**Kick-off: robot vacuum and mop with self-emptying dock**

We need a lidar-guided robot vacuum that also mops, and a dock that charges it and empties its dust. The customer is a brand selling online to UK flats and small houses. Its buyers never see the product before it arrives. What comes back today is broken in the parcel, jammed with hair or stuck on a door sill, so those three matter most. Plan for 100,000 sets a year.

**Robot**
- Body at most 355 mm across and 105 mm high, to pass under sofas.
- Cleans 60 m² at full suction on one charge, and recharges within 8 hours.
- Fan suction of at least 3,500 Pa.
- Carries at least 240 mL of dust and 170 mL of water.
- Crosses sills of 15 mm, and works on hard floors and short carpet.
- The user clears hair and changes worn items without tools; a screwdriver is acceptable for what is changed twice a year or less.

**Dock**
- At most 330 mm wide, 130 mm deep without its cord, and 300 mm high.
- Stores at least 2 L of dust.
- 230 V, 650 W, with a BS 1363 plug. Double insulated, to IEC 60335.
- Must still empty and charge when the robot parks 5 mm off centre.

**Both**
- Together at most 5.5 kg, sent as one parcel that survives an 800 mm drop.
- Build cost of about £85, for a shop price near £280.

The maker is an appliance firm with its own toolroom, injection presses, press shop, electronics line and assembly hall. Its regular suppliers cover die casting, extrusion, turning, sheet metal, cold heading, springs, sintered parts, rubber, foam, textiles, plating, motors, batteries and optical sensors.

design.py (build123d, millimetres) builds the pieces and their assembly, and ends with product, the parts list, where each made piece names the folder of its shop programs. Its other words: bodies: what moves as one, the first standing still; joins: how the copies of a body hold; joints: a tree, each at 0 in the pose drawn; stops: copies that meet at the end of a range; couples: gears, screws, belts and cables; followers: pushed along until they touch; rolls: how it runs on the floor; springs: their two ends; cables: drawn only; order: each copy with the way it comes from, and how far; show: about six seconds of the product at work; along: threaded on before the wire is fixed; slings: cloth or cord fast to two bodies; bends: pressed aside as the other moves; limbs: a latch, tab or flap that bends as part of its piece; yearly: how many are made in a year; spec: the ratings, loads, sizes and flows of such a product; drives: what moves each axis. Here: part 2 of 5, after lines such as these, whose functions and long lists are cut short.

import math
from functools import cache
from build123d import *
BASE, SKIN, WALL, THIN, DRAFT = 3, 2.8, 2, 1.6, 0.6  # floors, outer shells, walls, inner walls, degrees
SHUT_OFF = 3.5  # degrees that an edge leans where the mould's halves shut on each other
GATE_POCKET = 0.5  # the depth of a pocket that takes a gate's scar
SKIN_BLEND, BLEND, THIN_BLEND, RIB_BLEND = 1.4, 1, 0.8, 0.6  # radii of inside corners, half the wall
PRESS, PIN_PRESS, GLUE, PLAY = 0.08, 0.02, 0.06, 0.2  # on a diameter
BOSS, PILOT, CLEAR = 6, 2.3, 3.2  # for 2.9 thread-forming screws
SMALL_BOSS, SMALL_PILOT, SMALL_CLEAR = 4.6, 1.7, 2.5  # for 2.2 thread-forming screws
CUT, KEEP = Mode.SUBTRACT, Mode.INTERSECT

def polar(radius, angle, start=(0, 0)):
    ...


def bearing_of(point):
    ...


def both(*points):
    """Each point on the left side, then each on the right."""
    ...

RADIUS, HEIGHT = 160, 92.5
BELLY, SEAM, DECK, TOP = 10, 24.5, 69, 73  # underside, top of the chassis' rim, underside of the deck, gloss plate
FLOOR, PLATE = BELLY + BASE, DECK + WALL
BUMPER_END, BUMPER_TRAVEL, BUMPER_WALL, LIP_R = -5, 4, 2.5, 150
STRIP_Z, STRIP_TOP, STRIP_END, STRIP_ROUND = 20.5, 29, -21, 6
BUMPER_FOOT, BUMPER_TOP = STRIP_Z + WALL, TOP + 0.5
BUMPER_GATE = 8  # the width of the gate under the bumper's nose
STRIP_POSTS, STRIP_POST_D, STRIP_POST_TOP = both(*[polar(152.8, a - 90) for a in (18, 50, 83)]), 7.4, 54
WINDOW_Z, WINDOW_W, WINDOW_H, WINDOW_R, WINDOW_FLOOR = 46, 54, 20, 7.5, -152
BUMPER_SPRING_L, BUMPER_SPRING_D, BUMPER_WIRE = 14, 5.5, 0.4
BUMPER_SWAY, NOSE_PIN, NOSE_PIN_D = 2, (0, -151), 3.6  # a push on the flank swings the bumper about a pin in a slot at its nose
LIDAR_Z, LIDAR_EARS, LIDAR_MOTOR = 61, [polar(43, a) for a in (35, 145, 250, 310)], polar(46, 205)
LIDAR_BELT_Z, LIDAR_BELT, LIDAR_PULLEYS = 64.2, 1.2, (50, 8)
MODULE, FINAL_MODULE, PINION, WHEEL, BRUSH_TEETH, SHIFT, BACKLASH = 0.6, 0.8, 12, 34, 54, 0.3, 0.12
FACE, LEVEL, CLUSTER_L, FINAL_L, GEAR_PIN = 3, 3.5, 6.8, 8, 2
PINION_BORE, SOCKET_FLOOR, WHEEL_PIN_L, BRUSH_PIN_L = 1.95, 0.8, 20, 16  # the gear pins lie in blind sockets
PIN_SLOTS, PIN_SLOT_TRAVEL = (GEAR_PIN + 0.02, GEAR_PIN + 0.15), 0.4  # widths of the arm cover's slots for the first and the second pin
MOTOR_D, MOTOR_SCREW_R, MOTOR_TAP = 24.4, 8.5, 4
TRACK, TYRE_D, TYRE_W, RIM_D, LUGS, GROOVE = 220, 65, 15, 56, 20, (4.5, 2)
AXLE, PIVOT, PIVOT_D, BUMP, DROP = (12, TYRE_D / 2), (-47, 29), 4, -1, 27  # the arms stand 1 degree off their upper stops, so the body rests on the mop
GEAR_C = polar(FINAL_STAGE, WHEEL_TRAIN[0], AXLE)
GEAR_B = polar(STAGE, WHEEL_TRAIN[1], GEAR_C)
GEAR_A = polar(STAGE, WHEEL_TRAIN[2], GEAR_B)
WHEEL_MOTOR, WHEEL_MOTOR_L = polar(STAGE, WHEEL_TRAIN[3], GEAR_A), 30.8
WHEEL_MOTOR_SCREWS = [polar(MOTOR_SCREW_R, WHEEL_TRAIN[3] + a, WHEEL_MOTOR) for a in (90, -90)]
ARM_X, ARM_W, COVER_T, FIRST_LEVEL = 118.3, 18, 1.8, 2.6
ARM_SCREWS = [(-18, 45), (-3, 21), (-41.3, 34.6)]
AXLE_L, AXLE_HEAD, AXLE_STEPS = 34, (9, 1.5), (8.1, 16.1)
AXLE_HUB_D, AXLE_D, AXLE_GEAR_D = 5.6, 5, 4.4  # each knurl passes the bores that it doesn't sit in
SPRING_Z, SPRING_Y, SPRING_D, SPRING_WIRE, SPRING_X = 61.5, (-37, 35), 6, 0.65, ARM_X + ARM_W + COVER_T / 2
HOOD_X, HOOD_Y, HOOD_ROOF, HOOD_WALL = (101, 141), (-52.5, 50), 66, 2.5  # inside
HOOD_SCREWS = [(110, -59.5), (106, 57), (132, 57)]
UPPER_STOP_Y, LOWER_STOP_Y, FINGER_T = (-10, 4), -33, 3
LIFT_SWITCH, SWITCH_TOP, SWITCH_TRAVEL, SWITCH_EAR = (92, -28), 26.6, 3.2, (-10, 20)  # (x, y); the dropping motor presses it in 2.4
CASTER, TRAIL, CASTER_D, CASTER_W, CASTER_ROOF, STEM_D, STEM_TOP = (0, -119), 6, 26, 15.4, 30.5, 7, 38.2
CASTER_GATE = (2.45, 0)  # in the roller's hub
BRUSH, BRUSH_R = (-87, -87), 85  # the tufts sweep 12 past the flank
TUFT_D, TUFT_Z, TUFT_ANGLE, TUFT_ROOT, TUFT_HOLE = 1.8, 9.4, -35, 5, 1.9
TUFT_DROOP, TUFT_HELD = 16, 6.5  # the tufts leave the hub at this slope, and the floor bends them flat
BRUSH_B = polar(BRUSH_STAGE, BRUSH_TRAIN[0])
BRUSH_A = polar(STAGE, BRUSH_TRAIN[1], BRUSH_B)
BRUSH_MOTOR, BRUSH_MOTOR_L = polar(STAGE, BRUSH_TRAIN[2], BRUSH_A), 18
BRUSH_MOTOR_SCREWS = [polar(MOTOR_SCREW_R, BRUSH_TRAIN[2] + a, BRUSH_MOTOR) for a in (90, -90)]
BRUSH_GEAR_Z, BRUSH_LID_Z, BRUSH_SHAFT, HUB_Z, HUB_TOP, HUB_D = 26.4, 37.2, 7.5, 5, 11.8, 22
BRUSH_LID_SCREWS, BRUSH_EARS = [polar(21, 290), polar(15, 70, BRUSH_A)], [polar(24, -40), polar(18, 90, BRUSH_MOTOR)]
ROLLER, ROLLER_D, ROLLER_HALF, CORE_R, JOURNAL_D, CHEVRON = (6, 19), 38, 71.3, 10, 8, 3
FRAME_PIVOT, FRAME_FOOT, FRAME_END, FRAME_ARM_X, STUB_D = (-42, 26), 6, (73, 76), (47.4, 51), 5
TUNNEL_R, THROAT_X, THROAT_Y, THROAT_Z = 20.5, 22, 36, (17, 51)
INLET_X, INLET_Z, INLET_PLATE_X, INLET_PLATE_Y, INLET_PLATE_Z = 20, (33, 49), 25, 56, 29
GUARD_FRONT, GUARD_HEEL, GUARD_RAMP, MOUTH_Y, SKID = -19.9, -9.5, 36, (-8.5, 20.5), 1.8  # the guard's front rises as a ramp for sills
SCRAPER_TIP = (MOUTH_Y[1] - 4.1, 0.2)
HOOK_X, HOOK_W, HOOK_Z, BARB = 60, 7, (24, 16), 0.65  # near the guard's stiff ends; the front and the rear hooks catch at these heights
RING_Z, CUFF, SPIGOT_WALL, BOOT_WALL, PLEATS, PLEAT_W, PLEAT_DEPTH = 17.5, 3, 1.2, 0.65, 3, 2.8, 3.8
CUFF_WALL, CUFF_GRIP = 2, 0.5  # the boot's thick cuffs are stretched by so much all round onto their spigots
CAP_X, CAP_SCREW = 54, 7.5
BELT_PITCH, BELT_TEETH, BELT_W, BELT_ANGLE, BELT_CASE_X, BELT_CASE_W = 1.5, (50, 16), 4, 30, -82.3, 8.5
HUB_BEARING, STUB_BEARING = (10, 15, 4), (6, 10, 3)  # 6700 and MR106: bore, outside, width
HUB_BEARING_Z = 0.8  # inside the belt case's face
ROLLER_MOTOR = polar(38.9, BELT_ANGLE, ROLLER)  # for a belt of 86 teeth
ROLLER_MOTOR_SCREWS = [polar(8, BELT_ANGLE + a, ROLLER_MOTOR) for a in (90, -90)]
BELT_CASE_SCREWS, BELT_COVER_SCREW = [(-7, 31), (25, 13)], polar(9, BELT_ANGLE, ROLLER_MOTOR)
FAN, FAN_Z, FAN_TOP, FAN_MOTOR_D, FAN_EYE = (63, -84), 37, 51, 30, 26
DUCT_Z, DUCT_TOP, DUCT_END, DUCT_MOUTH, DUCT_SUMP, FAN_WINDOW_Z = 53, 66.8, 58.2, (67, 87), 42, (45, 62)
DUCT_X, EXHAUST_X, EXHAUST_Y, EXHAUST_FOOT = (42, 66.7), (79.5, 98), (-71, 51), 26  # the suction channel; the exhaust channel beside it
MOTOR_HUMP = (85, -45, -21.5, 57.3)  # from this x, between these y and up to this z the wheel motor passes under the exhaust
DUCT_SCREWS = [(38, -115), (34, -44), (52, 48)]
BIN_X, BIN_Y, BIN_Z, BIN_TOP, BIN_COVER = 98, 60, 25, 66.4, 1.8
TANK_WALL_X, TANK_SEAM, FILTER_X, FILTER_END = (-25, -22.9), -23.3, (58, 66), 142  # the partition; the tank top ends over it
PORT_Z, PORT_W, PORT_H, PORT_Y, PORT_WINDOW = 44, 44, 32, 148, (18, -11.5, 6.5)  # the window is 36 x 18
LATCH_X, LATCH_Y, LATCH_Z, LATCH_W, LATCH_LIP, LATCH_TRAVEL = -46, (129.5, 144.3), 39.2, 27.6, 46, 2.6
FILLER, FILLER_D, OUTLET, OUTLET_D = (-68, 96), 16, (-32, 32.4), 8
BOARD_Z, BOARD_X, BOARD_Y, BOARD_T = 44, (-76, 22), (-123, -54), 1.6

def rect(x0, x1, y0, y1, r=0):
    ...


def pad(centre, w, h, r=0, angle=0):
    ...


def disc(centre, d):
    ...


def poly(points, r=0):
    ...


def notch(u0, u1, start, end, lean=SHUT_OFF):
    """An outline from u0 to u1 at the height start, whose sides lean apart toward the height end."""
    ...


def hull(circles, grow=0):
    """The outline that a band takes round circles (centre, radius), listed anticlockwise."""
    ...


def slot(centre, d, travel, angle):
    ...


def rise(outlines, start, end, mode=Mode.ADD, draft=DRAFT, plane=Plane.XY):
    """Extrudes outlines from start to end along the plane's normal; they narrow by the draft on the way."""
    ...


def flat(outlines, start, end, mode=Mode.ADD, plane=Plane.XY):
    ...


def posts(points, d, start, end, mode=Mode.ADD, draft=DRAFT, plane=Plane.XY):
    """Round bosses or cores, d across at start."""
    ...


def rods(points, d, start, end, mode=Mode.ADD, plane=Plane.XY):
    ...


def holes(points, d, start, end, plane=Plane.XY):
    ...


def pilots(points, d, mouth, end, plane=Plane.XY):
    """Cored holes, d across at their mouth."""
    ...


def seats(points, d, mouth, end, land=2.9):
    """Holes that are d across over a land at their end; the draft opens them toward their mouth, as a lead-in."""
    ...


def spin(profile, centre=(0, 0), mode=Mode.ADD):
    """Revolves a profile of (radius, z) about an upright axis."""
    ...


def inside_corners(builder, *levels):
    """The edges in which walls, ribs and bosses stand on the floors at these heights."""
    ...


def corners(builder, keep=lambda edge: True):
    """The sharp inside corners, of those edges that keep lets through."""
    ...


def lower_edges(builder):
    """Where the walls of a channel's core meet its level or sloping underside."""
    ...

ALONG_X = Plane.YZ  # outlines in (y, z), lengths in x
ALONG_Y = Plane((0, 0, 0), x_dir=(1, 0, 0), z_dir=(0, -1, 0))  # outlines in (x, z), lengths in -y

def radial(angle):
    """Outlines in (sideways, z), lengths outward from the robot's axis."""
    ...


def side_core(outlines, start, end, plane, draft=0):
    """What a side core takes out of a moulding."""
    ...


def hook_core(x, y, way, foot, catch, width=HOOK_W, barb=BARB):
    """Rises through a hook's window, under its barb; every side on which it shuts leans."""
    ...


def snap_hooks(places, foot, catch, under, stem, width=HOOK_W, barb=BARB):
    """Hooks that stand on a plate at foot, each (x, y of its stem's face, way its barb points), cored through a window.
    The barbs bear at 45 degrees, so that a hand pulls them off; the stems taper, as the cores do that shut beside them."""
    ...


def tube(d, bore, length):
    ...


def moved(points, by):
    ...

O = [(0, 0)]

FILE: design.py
def make_bumper_strip():
    with BuildSketch(mode=Mode.PRIVATE) as side:  # the proud band runs out in a rounded shoulder
        ends = [(BUMPER_END - 1, 0), (BUMPER_END - 1, BUMPER_FOOT), (STRIP_END, BUMPER_FOOT), (STRIP_END - 4, STRIP_TOP + 0.1), (-200, STRIP_TOP + 0.1), (-200, 0)]
        add(poly(ends))
        fillet(side.vertices().group_by(Axis.Y)[-1].sort_by(Axis.X)[-1], STRIP_ROUND)
    with BuildPart() as strip:
        spin([(148.8, STRIP_Z), (RADIUS - 0.3, STRIP_Z), (RADIUS + 1.3, BUMPER_FOOT), (RADIUS + 1.15, STRIP_TOP - 0.8), (RADIUS + 0.3, STRIP_TOP),
              (RADIUS, STRIP_TOP), (RADIUS - 0.1, BUMPER_FOOT), (148.8, BUMPER_FOOT)])
        fillet(corners(strip), RIB_BLEND)
        flat(side.face(), -200, 200, KEEP, ALONG_X)
        pocket = disc((0, 0), 2 * (RADIUS - 0.1)).intersect(pad((0, -RADIUS), BUMPER_GATE + 4, 8)).faces()[0]
        flat(pocket, BUMPER_FOOT + 1, BUMPER_FOOT - GATE_POCKET, CUT)  # takes the scar of the bumper's gate
        posts(STRIP_POSTS, STRIP_POST_D, BUMPER_FOOT, STRIP_POST_TOP)
        posts([NOSE_PIN], NOSE_PIN_D, BUMPER_FOOT, SEAM + 1)
        posts(STRIP_POSTS, 5.1, STRIP_Z, STRIP_POST_TOP - THIN, CUT)
        holes(STRIP_POSTS, SMALL_CLEAR, STRIP_POST_TOP - 2, STRIP_POST_TOP)
    return strip.part


def make_bumper_spring():
    return tube(BUMPER_SPRING_D, BUMPER_SPRING_D - 2 * BUMPER_WIRE, BUMPER_SPRING_L)


def make_sensor_window():
    """A tray of infrared-clear plastic; z points forward from the back of its floor."""
    behind = WINDOW_FLOOR + 1.4
    with BuildPart() as window:
        rise(pad((0, 0), WINDOW_W + 0.08, WINDOW_H + 0.08, WINDOW_R + 0.04), 0, 9)
        rise(pad((0, 0), WINDOW_W - 1.8, WINDOW_H - 1.8, WINDOW_R - 0.9), 9, 1.4, CUT, 8)
        fillet(inside_corners(window, 1.4), RIB_BLEND)
        flat(disc((0, behind), 2 * (RADIUS - 0.8)), -20, 20, KEEP, ALONG_Y)
    return window.part


# ---------------------------------------------------------------- gears and motors

def gear_outline(module, teeth, shift):
    """Involute teeth of 20 degrees, the first on +x."""
    pressure, pitch = math.radians(20), module * teeth / 2
    base, tip, root = pitch * math.cos(pressure), pitch + module * (0.95 + shift), pitch - module * (1.25 - shift)
    involute = lambda a: math.tan(a) - a
    width = (math.pi / 2 + 2 * shift * math.tan(pressure) - BACKLASH / 2 / module) / teeth + involute(pressure)
    half = lambda r: math.degrees(width - involute(math.acos(min(base / r, 1))))
    low = max(base, root)
    edges = []
    for k in range(teeth):
        at = lambda r, way, tooth=k: polar(r, 360 * tooth / teeth + way * half(r))
        flank = (low, (2 * low + tip) / 3 + 0.1, tip)
        edges += [Edge.make_three_point_arc(*(at(r, way) for r in flank)) for way in (-1, 1)]
        edges += [Edge.make_line(at(tip, -1), at(tip, 1)), Edge.make_line(at(root, 1), at(root, -1, k + 1))]
        if low > root:
            edges += [Edge.make_line(at(root, way), at(low, way)) for way in (-1, 1)]
    return Face(Wire(edges))


def meshed(turn, toward, teeth, mate):
    """How far a gear's mate is turned, when the gear is turned so far and the mate lies in that direction."""
    return toward + 180 + 180 / mate + (toward - turn) * teeth / mate


def train(directions, teeth):
    """The turns of the gears that drive an unturned output gear, one after another."""
    turns = [0]
    for direction, count in zip(directions, teeth):
        turns.append(meshed(turns[-1], direction, count, PINION))
    return turns[1:]


def make_motor_pinion():
    with BuildPart() as gear:
        flat(gear_outline(MODULE, PINION, SHIFT), 0, FACE + 0.4)
        holes(O, PINION_BORE, 0, FACE + 0.4)
    return gear.part


def cluster(module, length):
    with BuildPart() as gear:
        flat(gear_outline(MODULE, WHEEL, -SHIFT), 0, FACE)
        flat(gear_outline(module, PINION, SHIFT), FACE, length)
        spin([(5.8 * module, 0), (8, 0), (7.8, 1), (5.8 * module + 0.2, 1)], mode=CUT)
        holes(O, GEAR_PIN + PLAY, 0, length)
    return gear.part


def make_cluster_gear():
    return cluster(MODULE, CLUSTER_L)


def make_final_cluster():
    return cluster(FINAL_MODULE, FINAL_L)


def make_output_gear():
    foot, top = FIRST_LEVEL + 3 * LEVEL + 0.5, ARM_W - 0.4
    with BuildPart() as gear:
        flat(gear_outline(FINAL_MODULE, WHEEL, -SHIFT), foot, top)
        posts(O, 9, foot, WALL + PLAY)
        spin([(4.6, top), (10.4, top), (10.2, top - 1.6), (4.8, top - 1.6)], mode=CUT)
        seats(O, AXLE_GEAR_D - PRESS, WALL + PLAY, top, 5.5)
    return gear.part


def motor_can(d, length, boss, shaft, screw_r, thread=2.5):
    """A brushed motor: its face on z = 0, the can below, two tapped holes on x."""
    with BuildPart() as can:
        spin([(0, -length), (d / 2 - 0.8, -length), (d / 2, -length + 0.8), (d / 2, -0.8), (d / 2 - 0.8, 0), (boss / 2, 0), (boss / 2, 1.6), (0, 1.6)])
        flat([pad((0, y), 2.4, 0.5) for y in (-d / 3, d / 3)], -length, -length - 2.5)  # terminals
        holes(O, shaft + 0.06, -length, 2)
        holes(both((screw_r, 0)), thread, -MOTOR_TAP, 0)
    return can.part


def motor_shaft(d, start, end):
    with BuildPart() as shaft:
        rods(O, d, start, end)
    return shaft.part


def make_encoder_board():
    with BuildPart() as board:
        rods(O, MOTOR_D - 1.5, -WHEEL_MOTOR_L - 1.2, -WHEEL_MOTOR_L)
        flat([pad((8.6, 0), 2.4, 4), pad((-8.6, 0), 3.4, 8)], -WHEEL_MOTOR_L - 1.2, -WHEEL_MOTOR_L - 5)  # Hall sensor, plug
        flat([pad((0, y), 2.4, 0.5) for y in (-MOTOR_D / 3, MOTOR_D / 3)], -WHEEL_MOTOR_L, -WHEEL_MOTOR_L - 2, CUT)
        holes(O, 4, -WHEEL_MOTOR_L - 2, 0)
    return board.part


# ---------------------------------------------------------------- wheel modules

ARM_CIRCLES = [(AXLE, 17), (WHEEL_MOTOR, 13.5), (PIVOT, 4.6), (GEAR_B, 13.4)]
GEAR_PLACES = [(GEAR_A, FIRST_LEVEL), (GEAR_B, FIRST_LEVEL + LEVEL), (GEAR_C, FIRST_LEVEL + 2 * LEVEL)]


def make_left_arm():
    """The gear case that is the suspension arm; x and y are the robot's y and z."""
    face = LOWER_STOP_Y - PIVOT[0]
    finger = poly([(face, 16), (face, 33.6), (face - 1.4, 34.3), (-1.8, 4)])
    with BuildPart() as arm:
        rise(hull(ARM_CIRCLES), 0, ARM_W)
        flat(rect(UPPER_STOP_Y[0] - PIVOT[0], UPPER_STOP_Y[1] - PIVOT[0], 20, HOOD_ROOF - PIVOT[1]).moved(Location(PIVOT, BUMP)), 0, FINGER_T)  # upper stop
        flat(finger.moved(Location(PIVOT, DROP)), 0, FINGER_T)  # lower stop
        rise(hull(ARM_CIRCLES, -1.8), ARM_W, WALL, CUT)
        fillet(inside_corners(arm, WALL), THIN_BLEND)
        posts([PIVOT], 7.6, 0, HOOD_X[0] - ARM_X + 0.4)
        posts([PIVOT], 7.8, WALL, ARM_W)
        posts([AXLE], 12.6, 0, -4)
        posts(ARM_SCREWS, SMALL_BOSS + 0.1, WALL, ARM_W)
        for centre, level in GEAR_PLACES:
            posts([centre], SMALL_BOSS, WALL, level - 0.1)
        seats([PIVOT], PIVOT_D + PLAY, ARM_W, HOOD_X[0] - ARM_X + 0.4)  # the cover is its second bearing
        seats([AXLE], 9 - PRESS, -4, WALL)
        holes([WHEEL_MOTOR], 6.5, 0, WALL)
        holes(WHEEL_MOTOR_SCREWS, 2.8, 0, WALL)
        for centre, level in GEAR_PLACES:
            seats([centre], GEAR_PIN - PIN_PRESS, level - 0.1, SOCKET_FLOOR)
        pilots(ARM_SCREWS, SMALL_PILOT, ARM_W, ARM_W - 8)
    return arm.part


def make_left_arm_cover():
    top, eye, pin_end = ARM_W + COVER_T, SPRING_Y[0], SOCKET_FLOOR + WHEEL_PIN_L + 0.1
    mouths = [level + CLUSTER_L + PLAY for _, level in GEAR_PLACES[:2]] + [ARM_W]
    with BuildPart() as cover:
        flat(hull(ARM_CIRCLES, -0.2), ARM_W, top)
        flat(poly([(eye - 9.5, 44), (eye, 44), (eye, SPRING_Z + 3), (eye - 6.5, SPRING_Z + 3)], 1), ARM_W, top)  # horn for the spring
        for (centre, _), mouth in zip(GEAR_PLACES, mouths):
            posts([centre], SMALL_BOSS, top, pin_end + SOCKET_FLOOR)
            if mouth < ARM_W:
                posts([centre], SMALL_BOSS, ARM_W, mouth)
        seats([GEAR_C], GEAR_PIN - PIN_PRESS, ARM_W, pin_end)  # the last pin places the cover; the others lie in slots that point at it
        for (centre, _), mouth, width in zip(GEAR_PLACES, mouths, PIN_SLOTS):
            toward, flare = bearing_of((GEAR_C[0] - centre[0], GEAR_C[1] - centre[1])), 2 * (pin_end - mouth) * math.tan(math.radians(DRAFT))
            rise(slot(centre, width + flare, PIN_SLOT_TRAVEL, toward), mouth, pin_end, CUT)
        holes([(eye - 3, SPRING_Z)], 2.1, 0, top)
        holes([PIVOT], PIVOT_D + PLAY, ARM_W, top)
        holes([AXLE], AXLE_GEAR_D + PLAY, ARM_W, top)
        holes(ARM_SCREWS, SMALL_CLEAR, ARM_W, top)
    return cover.part


def hood_core(side=1):
    x = HOOD_X[1] + 25
    pins = [side_core(disc(PIVOT, PIVOT_D - PIN_PRESS), side * x, side * (HOOD_X[0] - 3), ALONG_X),
            side_core(disc((SPRING_Y[1] + 3, SPRING_Z), 2.4), side * x, side * (SPRING_X - 3), ALONG_X)]
    return Compound(pins)


def motor_core(side=1):
    """Opens the hood's inner wall, to let the motor through."""
    opening = [(-42.6, SEAM - 1), (-13, SEAM - 1), (-12, DECK), (-50.5, DECK), (-50, PIVOT[1] + 4.5), (-42.8, PIVOT[1] + 4.5)]
    return side_core(poly(opening), side * (HOOD_X[0] - 25), side * (HOOD_X[0] + 1.6), ALONG_X)


def make_left_hood(cored=True):
    (x0, x1), (y0, y1), w = HOOD_X, HOOD_Y, HOOD_WALL
    with BuildPart() as hood:
        rise(rect(x0 - w, x1 + w, y0 - w, y1 + w, 2.8), SEAM, HOOD_ROOF + w)
        flat([rect(x - 4.5, x + 4.5, y + math.copysign(4.5, y), y - math.copysign(8, y), 2) for x, y in HOOD_SCREWS], SEAM, SEAM + WALL)
        rise(rect(x0, x1, y0, y1, 1.5), SEAM, HOOD_ROOF, CUT)
        fillet(inside_corners(hood, HOOD_ROOF), THIN_BLEND)
        rise(rect(x0 + 0.7, ARM_X - 0.3, AXLE[0] - 10, AXLE[0] + 10, 1.5), HOOD_ROOF - 1, HOOD_ROOF + 1, CUT)  # room for the tyre on the upper stop
        fillet(inside_corners(hood, HOOD_ROOF + 1), RIB_BLEND)
        rise(rect(ARM_X + 0.2, ARM_X + FINGER_T - 0.2, LOWER_STOP_Y - 0.05, LOWER_STOP_Y + 12), HOOD_ROOF, 58.6)  # meets the arm's finger
        rise(rect(SPRING_X - 1.1, SPRING_X + 1.1, SPRING_Y[1] - 0.05, y1), HOOD_ROOF, SPRING_Z - 5)  # eye for the spring
        rise(rect(x1 - 2.7, x1 + 0.3, y0 - 0.3, PIVOT[0] + 3.3), HOOD_ROOF, SEAM + 1)  # takes the arm's side thrust
        flat(rect(SPRING_X - 3.15, SPRING_X + 3.15, SPRING_Y[0] - 0.5, SPRING_Y[1] - 0.1), HOOD_ROOF, DECK, CUT)  # the spring is hooked in from above
        holes(HOOD_SCREWS, CLEAR, SEAM, SEAM + WALL)
        if cored:
            add([*hood_core().solids(), motor_core()], mode=CUT)
    return hood.part


def mirrored(piece, about):
    with BuildPart() as other:
        add(piece)
        mirror(about=about, mode=Mode.REPLACE)
    return other.part


def make_right_arm():
    return mirrored(make_left_arm(), Plane.XY)


def make_right_arm_cover():
    return mirrored(make_left_arm_cover(), Plane.XY)


def make_right_hood(cored=True):
    return mirrored(make_left_hood(cored), Plane.YZ)


HUB_BOSS = (-TYRE_W / 2 + 1.5, ARM_X - 6.2 - TRACK / 2)
RIM = [(RIM_D / 2, -TYRE_W / 2), (RIM_D / 2 + 0.7, 0), (RIM_D / 2, TYRE_W / 2)]


def make_wheel_hub():
    """Open toward the arm, whose boss it covers against hair."""
    (web, end), r, half = HUB_BOSS, RIM_D / 2 - 1.6, TYRE_W / 2
    with BuildPart() as hub:
        spin([(0, web), (r - 0.2, web), (r, -half), *RIM, (r, half), (r - 0.2, web + WALL), (9.6, web + WALL), (9.4, half - 0.5), (8.2, half - 0.5),
              (8, web + WALL), (5.1, web + WALL), (5, end), (0, end)])
        rise([pad(polar(18, a), 17.6, 1.3, 0, a) for a in range(0, 360, 60)], web + WALL, end)
        fillet(inside_corners(hub, web, web + WALL), RIB_BLEND)
        seats(O, AXLE_HUB_D - PRESS, web, end, 5.5)
    return hub.part


def make_tyre():
    """Its grooves run right across the tread, so that the lugs hook over a sill's edge."""
    r, half = TYRE_D / 2, TYRE_W / 2
    with BuildPart() as tyre:
        spin([*RIM, (r - 0.3, half), (r, half - 2), (r, -half + 2), (r - 0.3, -half)])
        angles = [360 * (k + 0.5) / LUGS for k in range(LUGS)]
        for way in (1, -1):
            rise([pad(polar(r, a), 2 * GROOVE[1], GROOVE[0], 0, a) for a in angles], way * half, 0, CUT)
    return tyre.part


def axle_profile():
    (d, h), (hub, journal), r0, r1, r2 = AXLE_HEAD, AXLE_STEPS, AXLE_HUB_D / 2, AXLE_D / 2, AXLE_GEAR_D / 2
    shank = [(r0, 0), (r0, hub - 0.5), (r1, hub), (r1, journal), (r2, journal + 0.4), (r2, AXLE_L - 0.4), (r2 - 0.4, AXLE_L), (0, AXLE_L)]
    return [(0, -h), (d / 2 - 0.3, -h), (d / 2, 0.3 - h), (d / 2, 0), *shank]


def make_wheel_axle():
    """Knurled where the hub and the output gear sit."""
    with BuildPart() as axle:
        spin(axle_profile())
    return axle.part


def make_wheel_spring():
    return tube(SPRING_D, SPRING_D - 2 * SPRING_WIRE, SPRING_Y[1] - SPRING_Y[0])


def make_axle_bush():
    with BuildPart() as bush:
        spin([(2.52, -6), (6.5, -6), (6.5, -4), (4.5, -4), (4.5, 1.7), (4.2, 2), (2.52, 2)])
    return bush.part


def make_lift_switch():
    y, z = SWITCH_EAR
    with BuildPart() as case:
        flat(pad((0, 0), 5.8, 12.8, 0.4), FLOOR + 0.2, SWITCH_TOP - SWITCH_TRAVEL - 0.6)
        flat(hull([((0, y), 2.6), ((0, -5), 2.6)]), z, z + 1.6)
        holes([(0, y)], SMALL_CLEAR, z, z + 2)
        holes(O, 2.5, FLOOR + 2, SWITCH_TOP)
    return case.part


def make_lift_plunger():
    with BuildPart() as plunger:
        spin([(0, SWITCH_TOP - 7), (1.2, SWITCH_TOP - 7), (1.2, SWITCH_TOP - 0.6), (0.5, SWITCH_TOP), (0, SWITCH_TOP)])
    return plunger.part


# ---------------------------------------------------------------- caster

def fork_core():
    return side_core(disc((-TRAIL, CASTER_D / 2), 3 - PIN_PRESS), 35, -12, ALONG_X)


def make_caster_fork(cored=True):
    roof, x = CASTER_ROOF - 1.3, CASTER_W / 2 + 0.4
    with BuildPart() as fork:
        rise(rect(-x - 3.2, x + 3.2, -TRAIL - 6, 11, 3), roof, 9)
        rise(rect(-x - 0.2, x + 0.2, -30, 9.2), 8, roof - WALL, CUT)
        flat(poly([(12, roof - 3), (-TRAIL + 3, 8), (12, 8)]), -x - 4, x + 4, CUT, ALONG_X)  # cut back, so that the roller meets a sill first
        posts(O, STEM_D, roof, STEM_TOP)
        holes(O, PILOT, roof - 0.6, STEM_TOP)
        if cored:
            add(fork_core(), mode=CUT)
    return fork.part


def make_caster_roller():
    r, half = CASTER_D / 2, CASTER_W / 2
    with BuildPart() as roller:
        with BuildSketch(Plane.XZ):
            with BuildLine():
                ThreePointArc((r - 2, -half), (r, 0), (r - 2, half))
                Polyline((r - 2, half), (0, half), (0, -half), (r - 2, -half))
            make_face()
        revolve(axis=Axis.Z)
        for way in (1, -1):
            spin([(3.2, way * half), (r - 3.2, way * half), (r - 3.4, way), (3.4, way)], mode=CUT)
        for way in (1, -1):
            seats(O, 3 + PLAY, way * half, 0, 1.4)
        flat(pad(CASTER_GATE, 3, 3), half - GATE_POCKET, half, CUT)
    return roller.part


def make_caster_bush():
    foot, r = CASTER_ROOF - 1.2, (STEM_D + PLAY) / 2
    with BuildPart() as bush:
        spin([(r, foot), (6.5, foot), (6.5, CASTER_ROOF), (5.04, CASTER_ROOF), (5.04, CASTER_ROOF + 2.9), (4.8, STEM_TOP - PLAY), (r - 0.1, STEM_TOP - PLAY)])
    return bush.part


# ---------------------------------------------------------------- side brush

BRUSH_CIRCLES = [((0, 0), 19.4), (BRUSH_B, 13.4), (BRUSH_A, 13.4), (BRUSH_MOTOR, 13.6)]
BRUSH_GEAR_TOPS = [(BRUSH_B, BRUSH_GEAR_Z + 0.1 + CLUSTER_L), (BRUSH_A, BRUSH_GEAR_Z + 0.1 + CLUSTER_L + LEVEL)]
HUB_SOCKET, SQUARE, BRUSH_PIN_Z = HUB_Z + 1.8, 5, BRUSH_LID_Z + WALL - SOCKET_FLOOR - 0.1 - BRUSH_PIN_L
TUFT_ANGLES = [TUFT_ANGLE + a for a in (0, 120, 240)]


def make_brush_case():
    floor = SEAM + THIN
    with BuildPart() as case:
        rise(hull(BRUSH_CIRCLES), SEAM, BRUSH_LID_Z)
        posts(BRUSH_LID_SCREWS, SMALL_BOSS + 0.2, SEAM, BRUSH_LID_Z)
        flat([hull([(ear, 4.2), (start, 5)]) for ear, start in zip(BRUSH_EARS, ((0, 0), BRUSH_MOTOR))], SEAM, SEAM + WALL)
        rise(hull(BRUSH_CIRCLES, -1.7), BRUSH_LID_Z, floor, CUT)
        posts(O, 11, SEAM, HUB_TOP + PLAY)
        posts([BRUSH_A, BRUSH_B], SMALL_BOSS, SEAM, BRUSH_PIN_Z - SOCKET_FLOOR)
        rods(O, 11, floor, BRUSH_GEAR_Z - 0.1)
        for centre, top in BRUSH_GEAR_TOPS:
            posts([centre], SMALL_BOSS, floor, top - CLUSTER_L - 0.1)
        pilots(O, BRUSH_SHAFT + PLAY + 0.05, BRUSH_GEAR_Z, HUB_TOP)
        for centre, top in BRUSH_GEAR_TOPS:
            seats([centre], GEAR_PIN - PIN_PRESS, top - CLUSTER_L - 0.1, BRUSH_PIN_Z)
        pilots(BRUSH_LID_SCREWS, SMALL_PILOT, BRUSH_LID_Z, floor + 3)
        holes(BRUSH_EARS, CLEAR, SEAM, SEAM + WALL)
    return case.part


def make_brush_lid():
    top = BRUSH_LID_Z + WALL
    with BuildPart() as lid:
        flat(hull(BRUSH_CIRCLES, -0.15), BRUSH_LID_Z, top)
        rods(BRUSH_LID_SCREWS, 5.6, BRUSH_LID_Z, top)
        posts(O, 7.4, BRUSH_LID_Z, BRUSH_GEAR_Z + LEVEL + PLAY)
        posts([BRUSH_B], SMALL_BOSS, BRUSH_LID_Z, BRUSH_GEAR_TOPS[0][1] + PLAY)
        posts(O, 4.6, BRUSH_GEAR_Z, BRUSH_LID_Z, CUT)
        posts([(20, -5)], 3, top, BOARD_Z)  # bears the main board's corner
        holes([BRUSH_A, BRUSH_B], GEAR_PIN + 0.06, SEAM, top - SOCKET_FLOOR)
        holes([BRUSH_MOTOR], 6.5, BRUSH_LID_Z, top)
        holes(BRUSH_MOTOR_SCREWS, 2.8, BRUSH_LID_Z, top)
        holes(BRUSH_LID_SCREWS, SMALL_CLEAR, BRUSH_LID_Z, top)
    return lid.part


def make_brush_gear():
    top = BRUSH_GEAR_Z + LEVEL
    with BuildPart() as gear:
        flat(gear_outline(MODULE, BRUSH_TEETH, -SHIFT), BRUSH_GEAR_Z, top)
        posts(O, BRUSH_SHAFT, BRUSH_GEAR_Z, HUB_TOP, draft=0.5)
        rise(pad((0, 0), SQUARE, SQUARE, 0.6), HUB_TOP, HUB_SOCKET)
        spin([(5, top), (13.5, top), (13.3, top - 1.5), (5.2, top - 1.5)], mode=CUT)
        posts(O, 4.2, top, HUB_TOP + 2.5, CUT)
        holes(O, SMALL_PILOT, HUB_SOCKET, HUB_TOP + 1.2)
    return gear.part


def tuft_frame(angle):
    """At a tuft's root, z along the tuft."""
    droop = math.radians(TUFT_DROOP)
    return Plane((*polar(TUFT_ROOT, angle), TUFT_Z), x_dir=(*polar(1, angle + 90), 0), z_dir=(*polar(math.cos(droop), angle), -math.sin(droop)))


def make_tuft():
    """Straight as bought; z runs along its root. The floor bends it in one arc, and its outer third lies flat."""
    droop = math.radians(TUFT_DROOP)
    drop = TUFT_Z - TUFT_HELD * math.sin(droop) - TUFT_D / 2
    bend = drop / (1 - math.cos(droop))
    lying = BRUSH_R - TUFT_ROOT - TUFT_HELD * math.cos(droop) - bend * math.sin(droop)
    with BuildPart() as tuft:
        with BuildLine(Plane.YZ) as path:
            root = Line((0, 0), (0, TUFT_HELD))
            arc = JernArc(root @ 1, root % 1, bend, -TUFT_DROOP)
            Line(arc @ 1, arc @ 1 + (arc % 1) * lying)
        with BuildSketch():
            Circle(TUFT_D / 2)
        sweep(path=path.wire())
    return tuft.part


def make_brush_hub(drilled=True):
    with BuildPart() as hub:
        posts(O, HUB_D, HUB_Z, HUB_TOP)
        posts(O, HUB_D - 3, HUB_TOP, HUB_SOCKET, CUT)
        posts(O, 9.4, HUB_SOCKET, HUB_TOP)
        rise([pad(polar(7, a), 6, 3.6, 0, a) for a in TUFT_ANGLES], HUB_SOCKET, HUB_TOP - 0.4)
        rise(pad((0, 0), SQUARE + 0.1, SQUARE + 0.1, 0.5), HUB_TOP, HUB_SOCKET, CUT)
        holes(O, SMALL_CLEAR, HUB_Z, HUB_SOCKET)
        for angle in TUFT_ANGLES if drilled else []:
            holes(O, TUFT_HOLE, 0, 8, tuft_frame(angle))
    return hub.part


# ---------------------------------------------------------------- roller module

def arch(centre, r, foot):
    """A round top on legs that spread by the draft."""
    (y1, z), (y0, _) = polar(r, DRAFT, centre), polar(r, 180 - DRAFT, centre)
    spread = (z - foot) * math.tan(math.radians(DRAFT))
    legs = Wire.make_polygon([(y0, z), (y0 - spread, foot), (y1 + spread, foot), (y1, z)], close=False)
    return Face(Wire([*legs.edges(), Edge.make_three_point_arc((y1, z), polar(r, 90, centre), (y0, z))]))


def gable(centre, r, foot):
    """The same with straight shoulders: it keeps a bearing cap from turning."""
    y, z = centre
    side = [(r + (z + r / 2 - foot) * math.tan(math.radians(SHUT_OFF)), foot), (r, z + r / 2), (r / 2, z + r)]
    return poly([(y + u, v) for u, v in side] + [(y - u, v) for u, v in side[::-1]])


def tunnel(r, half, foot):
    with BuildPart(mode=Mode.PRIVATE) as vault:
        flat(arch(ROLLER, r, foot), -half - 1, half + 1, plane=ALONG_X)
        rise(rect(-half, half, -100, 100), foot, DECK, KEEP)
    return vault.part


THROAT_FOOT = [(29, 0), (29, FRAME_FOOT), (THROAT_Y + 9, THROAT_Z[0] + 4.5)]


def throat(grow):
    y, z = ROLLER
    with BuildPart(mode=Mode.PRIVATE) as passage:
        rise(rect(-THROAT_X - grow, THROAT_X + grow, y, THROAT_Y + (0 if grow else 8)), FRAME_FOOT, DECK)
        roof = [(THROAT_Y + 9, THROAT_Z[1] + grow + 4), (y + 3, z + TUNNEL_R + grow - 0.6), (y + 3, 0)]
        foot = THROAT_FOOT if grow else [(THROAT_Y + 9, 0)]
        flat(poly(foot + roof), -40, 40, KEEP, ALONG_X)
    return passage.part


def frame_core():
    return side_core([disc(p, SMALL_PILOT) for p in BELT_CASE_SCREWS], BELT_CASE_X - 25, -FRAME_END[1] + 0.8, ALONG_X)


HOOK_REACH = TUNNEL_R + 3.3


def guard_side(lift):
    """All that lies below the guard's underside, lifted by so much."""
    z, slope = FRAME_FOOT - WALL + lift, math.tan(math.radians(GUARD_RAMP))
    heel = GUARD_HEEL + lift * math.tan(math.radians(GUARD_RAMP / 2))
    return poly([(heel - 14, z + 14 * slope), (-100, z + 14 * slope), (-100, 0), (60, 0), (60, z), (heel, z)])


def under_arms():
    y, r, pz = ROLLER[0], TUNNEL_R + 1.8, FRAME_PIVOT[1]
    return poly([(-100, 0), (y - r - 0.5, 0), (y - r - 0.5, FRAME_FOOT), (y - 26, pz), (-100, pz)])


def bearing_seat():
    return gable(ROLLER, 6.1, 0)


def make_roller_frame(cored=True):
    (y, z), (py, pz), (x0, x1), r = ROLLER, FRAME_PIVOT, FRAME_END, TUNNEL_R + 1.8
    with BuildPart(mode=Mode.PRIVATE) as arms:
        rise([rect(s * FRAME_ARM_X[0], s * FRAME_ARM_X[1], py - 11.2, y - 10) for s in (1, -1)], FRAME_FOOT, pz + 7)
        flat(under_arms(), -60, 60, CUT, ALONG_X)
    with BuildPart() as frame:
        add(tunnel(r, x1, FRAME_FOOT))
        add(throat(WALL))
        add(arms.part)
        for way, catch in zip((-1, 1), HOOK_Z):  # ledges for the guard
            rise([rect(x - HOOK_W / 2 - 1, x + HOOK_W / 2 + 1, y, y + way * (HOOK_REACH - 0.1)) for x in (HOOK_X, -HOOK_X)], FRAME_FOOT, catch)
        add([tunnel(TUNNEL_R, x0 + 0.3, 0), throat(0)], mode=CUT)
        fillet(corners(frame, lambda e: e.length > 25), THIN_BLEND)
        for screw_y, screw_z in BELT_CASE_SCREWS:
            rise(rect(BELT_CASE_X, -x0 - 1, screw_y - 2.3, screw_y + 2.3), FRAME_FOOT, screw_z + 3)
        flat(guard_side(WALL), -100, 100, CUT, ALONG_X)
        for s in (1, -1):
            rods([FRAME_PIVOT], STUB_D - 0.1, s * (FRAME_ARM_X[0] + 1), s * (CAP_X + 3), plane=ALONG_X)
            flat(bearing_seat(), s * (x0 - 1), s * (x1 + 0.5), CUT, ALONG_X)  # seats of the bearing caps
        if cored:
            add(frame_core(), mode=CUT)
    return frame.part


def make_pivot_cap():
    screws = [(0, CAP_SCREW), (0, -CAP_SCREW)]
    with BuildPart() as cap:
        flat(hull([(p, 3.2) for p in screws]), 0, WALL)
        rise(pad((0, 0), 6, 8.6), WALL, 4.4)
        flat(disc((0, 0), STUB_D + PLAY), -4, 4, CUT, ALONG_X)
        holes(screws, CLEAR, 0, WALL)
    return cap.part


GUARD_FOOT, CHUTE_X = FRAME_FOOT - WALL, THROAT_X - 0.2

CHUTE = [(ROLLER[0] + 16.5, GUARD_FOOT), (ROLLER[0] + 19.3, GUARD_FOOT), (THROAT_Y - 0.4, THROAT_Z[0] - 2.8), (THROAT_Y - 0.4, THROAT_Z[0])]
GUARD_ROOT = GUARD_FOOT + (GUARD_HEEL - GUARD_FRONT) * math.tan(math.radians(GUARD_RAMP)) + 0.5
GUARD_HOOKS = [([(x, ROLLER[0] - way * HOOK_REACH, way) for x in (HOOK_X, -HOOK_X)], foot, catch, barb)
               for way, foot, catch, barb in zip((1, -1), (GUARD_ROOT, FRAME_FOOT), HOOK_Z, (BARB + 0.15, BARB))]


def chute(side):
    """A side view, drawn across the throat's width; it narrows upward."""
    with BuildPart(mode=Mode.PRIVATE) as body:
        flat(poly(side), -CHUTE_X, CHUTE_X, plane=ALONG_X)
        flat(rect(-CHUTE_X, CHUTE_X, 0, FRAME_FOOT) + notch(-CHUTE_X, CHUTE_X, FRAME_FOOT, SEAM, -SHUT_OFF), 0, -100, KEEP, ALONG_Y)
    return body.part


def under_guard():
    """The steel that rises under the guard's ramp, its chute and its hooks."""
    (_, heel, (y, z), _), out = CHUTE, FRAME_END[1] + 25
    hooks = [hook_core(*place, foot, catch, barb=barb) for places, foot, catch, barb in GUARD_HOOKS for place in places]
    return [side_core(guard_side(0), -out, out, ALONG_X), chute([heel, (y, z), (y + 25, z), (y + 25, GUARD_FOOT)]), *hooks]


def make_roller_guard():
    (y, z), foot = ROLLER, GUARD_FOOT
    mouth = rect(-ROLLER_HALF + 1, ROLLER_HALF - 1, *MOUTH_Y)
    skid = [(GUARD_HEEL + 0.5, foot), (GUARD_HEEL + 4, foot - SKID), (MOUTH_Y[1] - 3, foot - SKID), (MOUTH_Y[1], foot)]
    with BuildPart() as guard:
        flat(rect(-FRAME_END[1] - 1, FRAME_END[1] + 1, GUARD_FRONT, y + 26.3, 2), foot, SEAM)
        flat(guard_side(WALL), -100, 100, KEEP, ALONG_X)
        flat(guard_side(0), -100, 100, CUT, ALONG_X)
        flat([mouth, rect(-CHUTE_X, CHUTE_X, y + 19.3, THROAT_Y)], foot, FRAME_FOOT + 1, CUT)
        add(chute(CHUTE))  # leads the grit up into the throat
        for s in (1, -1):  # skids stiffen the guard's ends and close the mouth's sides
            flat(poly(skid), s * (ROLLER_HALF - 0.5), s * (FRAME_END[1] + 0.5), plane=ALONG_X)
        rise([pad(p, 2.8, 13) for p in both((sum(FRAME_END) / 2, y))], FRAME_FOOT, z - 6.05)  # saddles under the bearing caps
        for places, start, catch, barb in GUARD_HOOKS:
            snap_hooks(places, start, catch, foot - 1, 1.6, barb=barb)
    return guard.part


def scraper_face():
    """Seen from the front: under the guard its ends lean in."""
    half = ROLLER_HALF - 1
    return rect(-half, half, GUARD_FOOT, FRAME_FOOT) + notch(-half, half, GUARD_FOOT, SCRAPER_TIP[1], -SHUT_OFF)


def make_scraper():
    """A soft lip along the mouth's rear edge: it skims the floor and leads the grit up into the roller."""
    y, foot = MOUTH_Y[1], FRAME_FOOT - WALL
    with BuildPart() as lip:
        side = [(y, FRAME_FOOT), (y, foot), (y + 3.5, foot), (y + 3.4, foot - 0.9), (y - 0.1, foot - 0.9), (y - 3, SCRAPER_TIP[1]), SCRAPER_TIP]
        flat(poly(side), -ROLLER_HALF + 1, ROLLER_HALF - 1, plane=ALONG_X)
        flat(scraper_face(), 0, -THROAT_Y, KEEP, ALONG_Y)
    return lip.part


def chevron(half, width):
    line = [(-half, -CHEVRON), (0, CHEVRON), (half, -CHEVRON)]
    return poly(moved(line, (0, -width / 2)) + moved(line[::-1], (0, width / 2)))


def make_roller_shell():
    """One half of the roller's core, with half of each journal and of the driving tongue."""
    end, r = FRAME_END[1] + 0.8, JOURNAL_D / 2
    outside = [(end, 0), (end - 0.05, r), (ROLLER_HALF + 0.1, r), (ROLLER_HALF, CORE_R)]
    inside = [(ROLLER_HALF - WALL + 0.1, 0), (ROLLER_HALF - WALL, CORE_R - WALL)]
    with BuildPart() as shell:
        for profile, mode in ((outside, Mode.ADD), (inside, CUT)):
            revolve(poly(profile + [(-x, y) for x, y in profile[::-1]]), Axis.X, 180, mode=mode)
        flat(rect(-end - 5, -end + 1, -3.7, 3.7), 0, 1.25)
        rise([rect(-70, 70, s * 4.4, s * 5.7) for s in (1, -1)], 7.4, 0)  # back the bristle strips
        rise(chevron(69, 4.2), CORE_R - 1.7, CORE_R + 2.5)
        flat(chevron(67.5, 1.6), CORE_R + 0.1, CORE_R + 2.5, CUT)
        flat(rect(-68.2, 68.2, -CORE_R, CORE_R), 0, 0.9, CUT)  # the bristles leave through the seam
        posts(both((end - 3.4, 1.8)), 1.5, 0, -1.4)  # pegs and sockets locate the halves
        pilots(both((end - 3.4, -1.8)), 1.6, 0, 1.6)
    return shell.part


def make_roller_blade():
    with BuildPart() as blade:
        flat(chevron(67.5, 1.6), CORE_R + 0.1, CORE_R + 2.5)
        rise(chevron(67.5, 1.6), CORE_R + 2.5, ROLLER_D / 2 - 0.3)
    return blade.part


def make_bristle_strip():
    with BuildPart() as strip:
        flat(rect(-69.2, 69.2, 5.75, 7.85), -1.4, 1.4)
        flat([rect(x - 2.5, x + 2.5, 7.8, ROLLER_D / 2 - 0.05) for x in range(-64, 65, 8)], -0.9, 0.9)
    return strip.part


def make_bearing_cap():
    with BuildPart() as cap:
        rods(O, 18, 0, 1.2)
        flat(gable((0, 0), 6, -6), 1.2, 4.2)
        holes(O, JOURNAL_D + PLAY, 0, 5)
    return cap.part


def pulley_r(teeth):
    return teeth * BELT_PITCH / math.pi / 2 - 0.25


def toothed(teeth):
    with BuildSketch(mode=Mode.PRIVATE) as outline:
        Circle(pulley_r(teeth))
        with PolarLocations(pulley_r(teeth) - 0.1, teeth):
            Circle(0.45, mode=CUT)
    return outline.face()


def make_roller_pulley():
    """A cup over its bearing; z = 0 is the belt case's face, and z points outward. Its slot takes the roller's tongue."""
    shoulder, top = HUB_BEARING_Z + HUB_BEARING[2], BELT_W + 4
    web, land = shoulder + 0.8, shoulder - 2.9
    with BuildPart() as pulley:
        rods(O, 26, 2, 3)
        flat(toothed(BELT_TEETH[0]), 3, top)
        posts(O, 19.8, 2, web, CUT)
        posts(O, HUB_BEARING[0] + 1.4, web, shoulder)  # shoulders on the inner rings
        posts(O, STUB_BEARING[0] + 1.2, top, BELT_CASE_W)
        rods(O, HUB_BEARING[0] + PIN_PRESS, shoulder, land)
        posts(O, HUB_BEARING[0], land, -5.1, draft=1)
        rods(O, STUB_BEARING[0] + PIN_PRESS, top, BELT_CASE_W + STUB_BEARING[2])
        posts(O, 3, BELT_CASE_W + STUB_BEARING[2], web, CUT)
        rise(pad((0, 0), 2.8, 14), -5.1, -0.3, CUT)
        rise(pad((0, 0), 2.6, 6.4, 1), -0.3, web - 1.8, CUT)
    return pulley.part


def bearing_rings(bore, outside, width):
    """The inner and the outer ring of a shielded ball bearing."""
    split = bore + 0.36 * (outside - bore)
    return tube(split, bore, width), tube(outside, split + 0.04, width)


def make_motor_pulley():
    with BuildPart() as pulley:
        flat(toothed(BELT_TEETH[1]), 0, BELT_W + 1.4)
        for z in (0, BELT_W + 1):
            rods(O, 9.2, z, z + 0.5)
        holes(O, 2.3 - PIN_PRESS, 0, 6)
    return pulley.part


def band(circles, thickness, width):
    with BuildPart() as belt:
        flat(hull(circles, thickness), -width / 2, width / 2)
        flat(hull(circles), -width, width, CUT)
    return belt.part


BELT_CIRCLES = [(ROLLER, 15.3), (BELT_CASE_SCREWS[1], 4.2), (ROLLER_MOTOR, 14), (BELT_CASE_SCREWS[0], 4.2)]


def make_belt_case():
    with BuildPart() as case:
        rise(hull(BELT_CIRCLES), 0, -BELT_CASE_W)
        rise(hull(BELT_CIRCLES, -THIN), -BELT_CASE_W, -1.8, CUT)
        posts(BELT_CASE_SCREWS, 5.6, -1.8, -BELT_CASE_W)
        posts([BELT_COVER_SCREW], SMALL_BOSS, -1.8, -BELT_CASE_W)
        posts([ROLLER], 18.2, -1.8, -HUB_BEARING_Z - HUB_BEARING[2])
        seats([ROLLER], HUB_BEARING[1] - PRESS, -HUB_BEARING_Z - HUB_BEARING[2], -HUB_BEARING_Z)
        holes([ROLLER], HUB_BEARING[1] - 2.4, -2, 0)
        slots = [(ROLLER_MOTOR, 10.1), *[(p, 2.8) for p in ROLLER_MOTOR_SCREWS]]
        flat([hull([(polar(way * 0.4, BELT_ANGLE, p), d / 2) for way in (1, -1)]) for p, d in slots], -2, 0, CUT)  # the motor slides to set the belt
        seats(BELT_CASE_SCREWS, SMALL_CLEAR, -BELT_CASE_W, 0, 1)
        pilots([BELT_COVER_SCREW], SMALL_PILOT, -BELT_CASE_W, -1.8)
    return case.part


def make_belt_cover():
    floor = -BELT_CASE_W - STUB_BEARING[2]
    with BuildPart() as cover:
        flat(hull(BELT_CIRCLES, -0.1), -BELT_CASE_W - THIN, -BELT_CASE_W)
        posts([ROLLER], STUB_BEARING[1] + 3.4, -BELT_CASE_W - THIN, floor - 1.1)
        seats([ROLLER], STUB_BEARING[1] - PRESS, -BELT_CASE_W, floor)
        holes([ROLLER], STUB_BEARING[1] - 1.6, floor, floor - 1.1)
        holes(BELT_CASE_SCREWS + [BELT_COVER_SCREW], SMALL_CLEAR, -12, 0)
    return cover.part


BOOT_Y = THROAT_Y + THIN


def inlet(grow, sill=INLET_Z[0]):
    return rect(-INLET_X - grow, INLET_X + grow, sill - grow, INLET_Z[1] + grow, 1 + grow)


def spigot_plate(outline, sill, thickness):
    """A plate with a spigot for a cuff of the boot, on z = 0."""
    with BuildPart() as plate:
        flat(outline, 0, -thickness)
        flat(inlet(SPIGOT_WALL, sill), 0, CUFF - 0.1)
        rise(inlet(0, sill), -thickness, CUFF, CUT)
    return plate.part


def make_throat_ring():
    """Closes the frame's throat all round; z points to the bin, and its back follows the frame's draft."""
    back = lambda z: -THIN - (z - FRAME_FOOT) * math.tan(math.radians(DRAFT))
    with BuildPart() as ring:
        add(spigot_plate(rect(-THROAT_X - WALL, THROAT_X + WALL, THROAT_Z[0] - 2.4, THROAT_Z[1] + 3.5, 2), RING_Z, THIN + 1))
        flat(poly([(0, back(0)), (DECK, back(DECK)), (DECK, -5), (0, -5)]), -30, 30, CUT, ALONG_X)
    return ring.part


def make_throat_boot():
    """A thin bellows from the floating frame to the inlet plate, stretched over their spigots; y is the height and z points to the bin."""
    length, bore, cuff = INLET_PLATE_Y - BOOT_Y, SPIGOT_WALL - 0.15, SPIGOT_WALL - CUFF_GRIP
    pitch, step = (length - 2 * CUFF - PLEAT_W) / (PLEATS - 1), (INLET_Z[0] - RING_Z) / PLEATS
    pleats = [(CUFF + k * pitch, RING_Z + k * step) for k in range(PLEATS)]
    ends = [0, *(z + BOOT_WALL for z, _ in pleats), length]
    with BuildPart() as boot:
        for wall, mode in ((BOOT_WALL, Mode.ADD), (0, CUT)):
            for k in range(PLEATS + 1):
                flat(inlet(bore + wall, RING_Z + k * step), ends[k], ends[k + 1], mode)
            for z, sill in pleats:
                flat(inlet(bore + PLEAT_DEPTH + wall, sill), z + BOOT_WALL - wall, z + PLEAT_W - BOOT_WALL + wall, mode)
        for start, sill in ((0, RING_Z), (length - CUFF, INLET_Z[0])):
            flat(inlet(cuff + CUFF_WALL, sill) - inlet(cuff, sill), start, start + CUFF)
    return boot.part


def make_inlet_plate():
    """It stands in two grooves of the chassis, under the deck; z points to the roller."""
    return spigot_plate(rect(-INLET_PLATE_X, INLET_PLATE_X, INLET_PLATE_Z, DECK - 0.2, 1), INLET_Z[0], WALL)


def make_inlet_seal():
    return gasket(inlet(3.1), inlet(0), 3)


# ---------------------------------------------------------------- lidar, fan and duct

def make_lidar_base():
    with BuildPart() as base:
        spin([(0, 55), (34, 55), (36, 57), (36, LIDAR_Z), (10, LIDAR_Z), (10, DECK), (0, DECK)])  # its spindle carries the ball race and the power coil
        flat([hull([((0, 0), 14), (p, 4.5)]) for p in LIDAR_EARS] + [hull([((0, 0), 22), (LIDAR_MOTOR, 13.5)])], LIDAR_Z - WALL, LIDAR_Z)
        holes([LIDAR_MOTOR], MOTOR_D + 1, 50, LIDAR_Z - WALL)
        flat(pad((0, 28.5), 6, 4), LIDAR_Z, LIDAR_Z + 4)  # speed sensor
        holes(LIDAR_EARS, CLEAR, 55, LIDAR_Z)
        holes([LIDAR_MOTOR], 6.1, 55, LIDAR_Z)
        holes([polar(MOTOR_SCREW_R, bearing_of(LIDAR_MOTOR) + a, LIDAR_MOTOR) for a in (90, -90)], 2.3, 55, LIDAR_Z)
    return base.part


def grooved(r, foot, top):
    """The profile of a pulley for the round belt, from below."""
    z = LIDAR_BELT_Z
    return [(r + 1, foot), (r + 1, z - 1.3), (r, z - 0.7), (r, z + 0.7), (r + 1, z + 1.3), (r + 1, top)]


def make_lidar_head():
    top = HEIGHT - 3.6
    with BuildPart() as head:
        spin([(10.05, LIDAR_Z + 0.3), *grooved(LIDAR_PULLEYS[0] / 2, LIDAR_Z + 0.3, DECK + 0.5), (29.5, DECK + 0.5), (29.5, top - 1), (28.5, top),
              (0, top), (0, DECK + 0.1), (10.05, DECK + 0.1)])
        rods([(-11, 82.8)], 5, 24, 32, CUT, radial(130))  # laser
        rods([(10, 82.8)], 8, 23, 32, CUT, radial(130))  # lens of the line sensor
    return head.part


def make_lidar_pulley():
    with BuildPart() as pulley:
        spin([(PINION_BORE / 2, LIDAR_Z + 1), *grooved(LIDAR_PULLEYS[1] / 2, LIDAR_Z + 1, 66.4), (PINION_BORE / 2, 66.4)])
    return pulley.part


VOLUTE, FAN_OUTLET = [((2, 1), 34), ((-1, -1), 32)], (14.5, 32.3, 17, 34)


def fan_outlet(grow):
    x0, x1, y0, y1 = FAN_OUTLET
    return rect(x0 - grow, x1 + grow, y0 - grow, y1 + grow, 1 + grow)


def make_fan_case():
    """The air leaves upward, from the end of the volute."""
    x0, x1, _, y1 = FAN_OUTLET
    with BuildPart() as case:
        flat([hull(VOLUTE), rect(x0 - 3, x1 + 3, 0, y1 + 3, 3)], FAN_Z, FAN_TOP)
        flat([hull(VOLUTE, -1.4), rect(x0 - 1.6, x1 + 1.6, 0, y1 + 1.6, 1.6)], FAN_Z + 1.4, FAN_TOP - 1.4, CUT)
        flat(fan_outlet(0).cut(disc((0, 0), 58)), FAN_TOP - 2, FAN_TOP, CUT)
        rods(O, FAN_MOTOR_D, 16, FAN_Z)
        flat(pad((-33.5, -1), 3, 10), FAN_Z + 3, FAN_Z + 9)  # outlet of its lead
        holes(O, FAN_EYE, FAN_TOP - 2, FAN_TOP)
        holes(O, 3.06, 20, FAN_Z + 2)
    return case.part


def impeller(d, eye, foot, top, blades):
    """Adds a shrouded wheel with leaning blades."""
    rods(O, d, foot, foot + 1)
    rods(O, d, top - 1, top)
    holes(O, eye, top - 1, top)
    flat([pad(polar((d + eye) / 4 - 1, a), (d - eye) / 2, 0.9, 0, a + 40) for a in range(0, 360, 360 // blades)], foot + 1, top - 1)


def make_fan_rotor():
    with BuildPart() as rotor:
        impeller(58, 24, FAN_Z + 2.4, FAN_TOP - 2.4, 9)
        rods(O, 3, 20.2, FAN_Z + 5)
    return rotor.part


def rubber_cup(d, bore, foot, floor, top):
    with BuildPart() as cup:
        posts(O, d, top, foot)
        fillet(cup.edges().sort_by(Axis.Z)[0], SKIN_BLEND)
        posts(O, bore, top, floor, CUT)
        holes(O, bore / 2, foot, floor)
    return cup.part


def make_fan_mount():
    return rubber_cup(36.6, FAN_MOTOR_D - 0.4, FLOOR, 16, 30)


def duct_plan(inset, past=0):
    """The suction channel, from the bin to the fan's eye."""
    x0, x1 = DUCT_MOUTH[0] - THIN + inset, DUCT_MOUTH[1] + THIN - inset
    left, right, end, slant = DUCT_X[0] + inset, DUCT_X[1] - inset, DUCT_END + past, inset / 3
    channel = [(left, FAN[1]), (right, FAN[1]), (right, 2 + slant), (x1, 34 + slant), (x1, end), (x0, end), (x0, 46 - slant), (left, 12 - slant)]
    return [disc(FAN, 43 - 2 * inset), poly(channel)]


def exhaust_plan(inset, past=0):
    """The exhaust channel, from the fan's outlet to the room behind the left grille; it shares a wall with the suction channel."""
    outline = rect(DUCT_X[1] - 4, EXHAUST_X[1] - inset, EXHAUST_Y[0] + inset, DUCT_END + 10, 3 - min(inset, 2))
    return outline.cut(*duct_plan(0 if inset else THIN, 20), rect(0, 200, EXHAUST_Y[1] + past, 200)).faces().sort_by(SortBy.AREA)[-1]


def exhaust_well(start, end, inset):
    """Behind the wheel motor the exhaust deepens as it narrows."""
    side = [(-12 + inset / 2, DUCT_Z + inset), (18 + inset / 2, EXHAUST_FOOT + inset), (70, EXHAUST_FOOT + inset), (70, DECK), (-12 + inset / 2, DECK)]
    plan = exhaust_plan(THIN + 0.1, 3) if inset else exhaust_plan(0)
    with BuildPart(mode=Mode.PRIVATE) as body:
        rise(plan.intersect(rect(EXHAUST_X[0] + inset, 200, -20, 200)).faces()[0], start, end)
        flat(poly(side), 0, 100, KEEP, ALONG_X)
    return body.part


def sump(start, end, inset):
    """The duct deepens toward its mouth."""
    side = [(32 + inset / 3, DUCT_Z + inset), (48 + inset / 3, DUCT_SUMP + inset), (70, DUCT_SUMP + inset), (70, DECK), (32 + inset / 3, DECK)]
    with BuildPart(mode=Mode.PRIVATE) as body:
        rise(duct_plan(THIN + 0.1, 3)[1] if inset else duct_plan(0)[1], start, end)
        flat(poly(side), 0, 100, KEEP, ALONG_X)
    return body.part


def fan_window(grow):
    return rect(DUCT_MOUTH[0] + 1.5 - grow, DUCT_MOUTH[1] - 1.5 + grow, FAN_WINDOW_Z[0] - grow, FAN_WINDOW_Z[1] + grow, 1 + grow / 3)


def motor_hump():
    x, y0, y1, z = MOTOR_HUMP
    return side_core(rect(x - 0.2, EXHAUST_X[1] + 25, y0 - 0.2, y1 + 0.2), DUCT_Z, z, Plane.XY, SHUT_OFF)


def make_fan_duct():
    x, y0, y1, z = MOTOR_HUMP
    with BuildPart(mode=Mode.PRIVATE) as suction:
        rise(duct_plan(THIN + 0.1, 3), DUCT_TOP, DUCT_Z + WALL)
        add(sump(DUCT_TOP, DUCT_SUMP, WALL))
        fillet(lower_edges(suction), THIN_BLEND)
    with BuildPart(mode=Mode.PRIVATE) as exhaust:
        rise(exhaust_plan(THIN + 0.1, 3), DUCT_TOP, DUCT_Z + WALL)
        add(exhaust_well(DUCT_TOP, EXHAUST_FOOT, WALL))
        fillet(lower_edges(exhaust), THIN_BLEND)
        rise(rect(x - THIN, 110, y0 - THIN, y1 + THIN), DUCT_Z, z + THIN, CUT)
    with BuildPart() as duct:
        rise([*duct_plan(0), exhaust_plan(0)], DUCT_Z, DUCT_TOP)
        add([sump(DUCT_Z, DUCT_SUMP, 0), exhaust_well(DUCT_Z, EXHAUST_FOOT, 0)])
        flat([hull([(ear, 4.2), (root, 7)]) for ear, root in zip(DUCT_SCREWS, (FAN, (52, -44), (68, 36)))], DUCT_Z, DUCT_Z + WALL)
        add([suction.part, exhaust.part], mode=CUT)
        add(motor_hump(), mode=CUT)
        holes([FAN], FAN_EYE + 1, DUCT_Z, DUCT_TOP)
        flat(fan_outlet(0).moved(Location(FAN)), DUCT_Z, DUCT_Z + WALL, CUT)
        holes(DUCT_SCREWS, CLEAR, DUCT_Z, DUCT_Z + WALL)
    return duct.part


def make_duct_cover():
    with BuildPart() as cover:
        flat([*duct_plan(0.13, -0.13), exhaust_plan(0, -0.13)], DUCT_TOP, DUCT_TOP + THIN)
        flat(duct_plan(THIN + 0.2, -4), DUCT_TOP, DUCT_TOP - 0.8)
        flat(duct_plan(THIN + 1.4, -3), DUCT_TOP, DUCT_TOP - 0.8, CUT)
        rise(rect(DUCT_MOUTH[0] + 0.3, DUCT_MOUTH[1] - 0.3, DUCT_END - 1.5, DUCT_END - 0.13), DUCT_TOP, FAN_WINDOW_Z[1] + 0.5)  # backs the seal
    return cover.part


def gasket(outline, opening, thickness):
    with BuildPart() as sheet:
        flat(outline, 0, thickness)
        if opening:
            flat(opening, 0, thickness, CUT)
    return sheet.part


def make_fan_seal():
    """Seals the fan's eye and its outlet against the duct."""
    (x0, x1, y0, y1), r = FAN_OUTLET, FAN_EYE / 2 + 6
    outline = poly([(-r, -r), (r, -r), (x1 + 3, y0 - 5), (x1 + 3, y1 + 3), (x0 - 5, y1 + 3), (-r, r)], 4)
    return gasket(outline, [disc((0, 0), FAN_EYE + 1), fan_outlet(0)], 3)


def make_duct_seal():
    return gasket(fan_window(3.1), fan_window(0), 3)


def make_exhaust_foam():
    """Lines the deck over the room behind the left grille, and deadens the exhaust."""
    return gasket(poly([(101, 55), (143, 55), (118, 96), (101, 96)], 3), None, 4)


# ---------------------------------------------------------------- bin and tank

def bin_plan(inset, x0=-BIN_X, x1=BIN_X):
    with BuildSketch(mode=Mode.PRIVATE) as outline:
        Circle(RADIUS - 0.1 - inset)
        add(rect(x0 + inset, x1 - inset, BIN_Y + inset, 200), mode=KEEP)
        fillet(outline.vertices(), 3.2 - min(inset, 2))
    return outline.face()


def port_core():
    return side_core(pad((0, PORT_Z), PORT_W + 0.05, PORT_H + 0.05, 4), -RADIUS - 25, -RADIUS + 6, ALONG_Y)


def inlet_core():
    return side_core([inlet(0), fan_window(0), disc(OUTLET, OUTLET_D)], -BIN_Y + 25, -BIN_Y - 3, ALONG_Y)


def latch_pocket(grow):
    return rect(LATCH_X - LATCH_W / 2 - grow, LATCH_X + LATCH_W / 2 + grow, LATCH_Y[0] - grow, 200)


def tank_plan(inset):
    """The tank's inside at its rim."""
    return bin_plan(1.8 + inset, x1=TANK_WALL_X[0] + 1.8).cut(latch_pocket(1.9 + inset)).faces()[0]
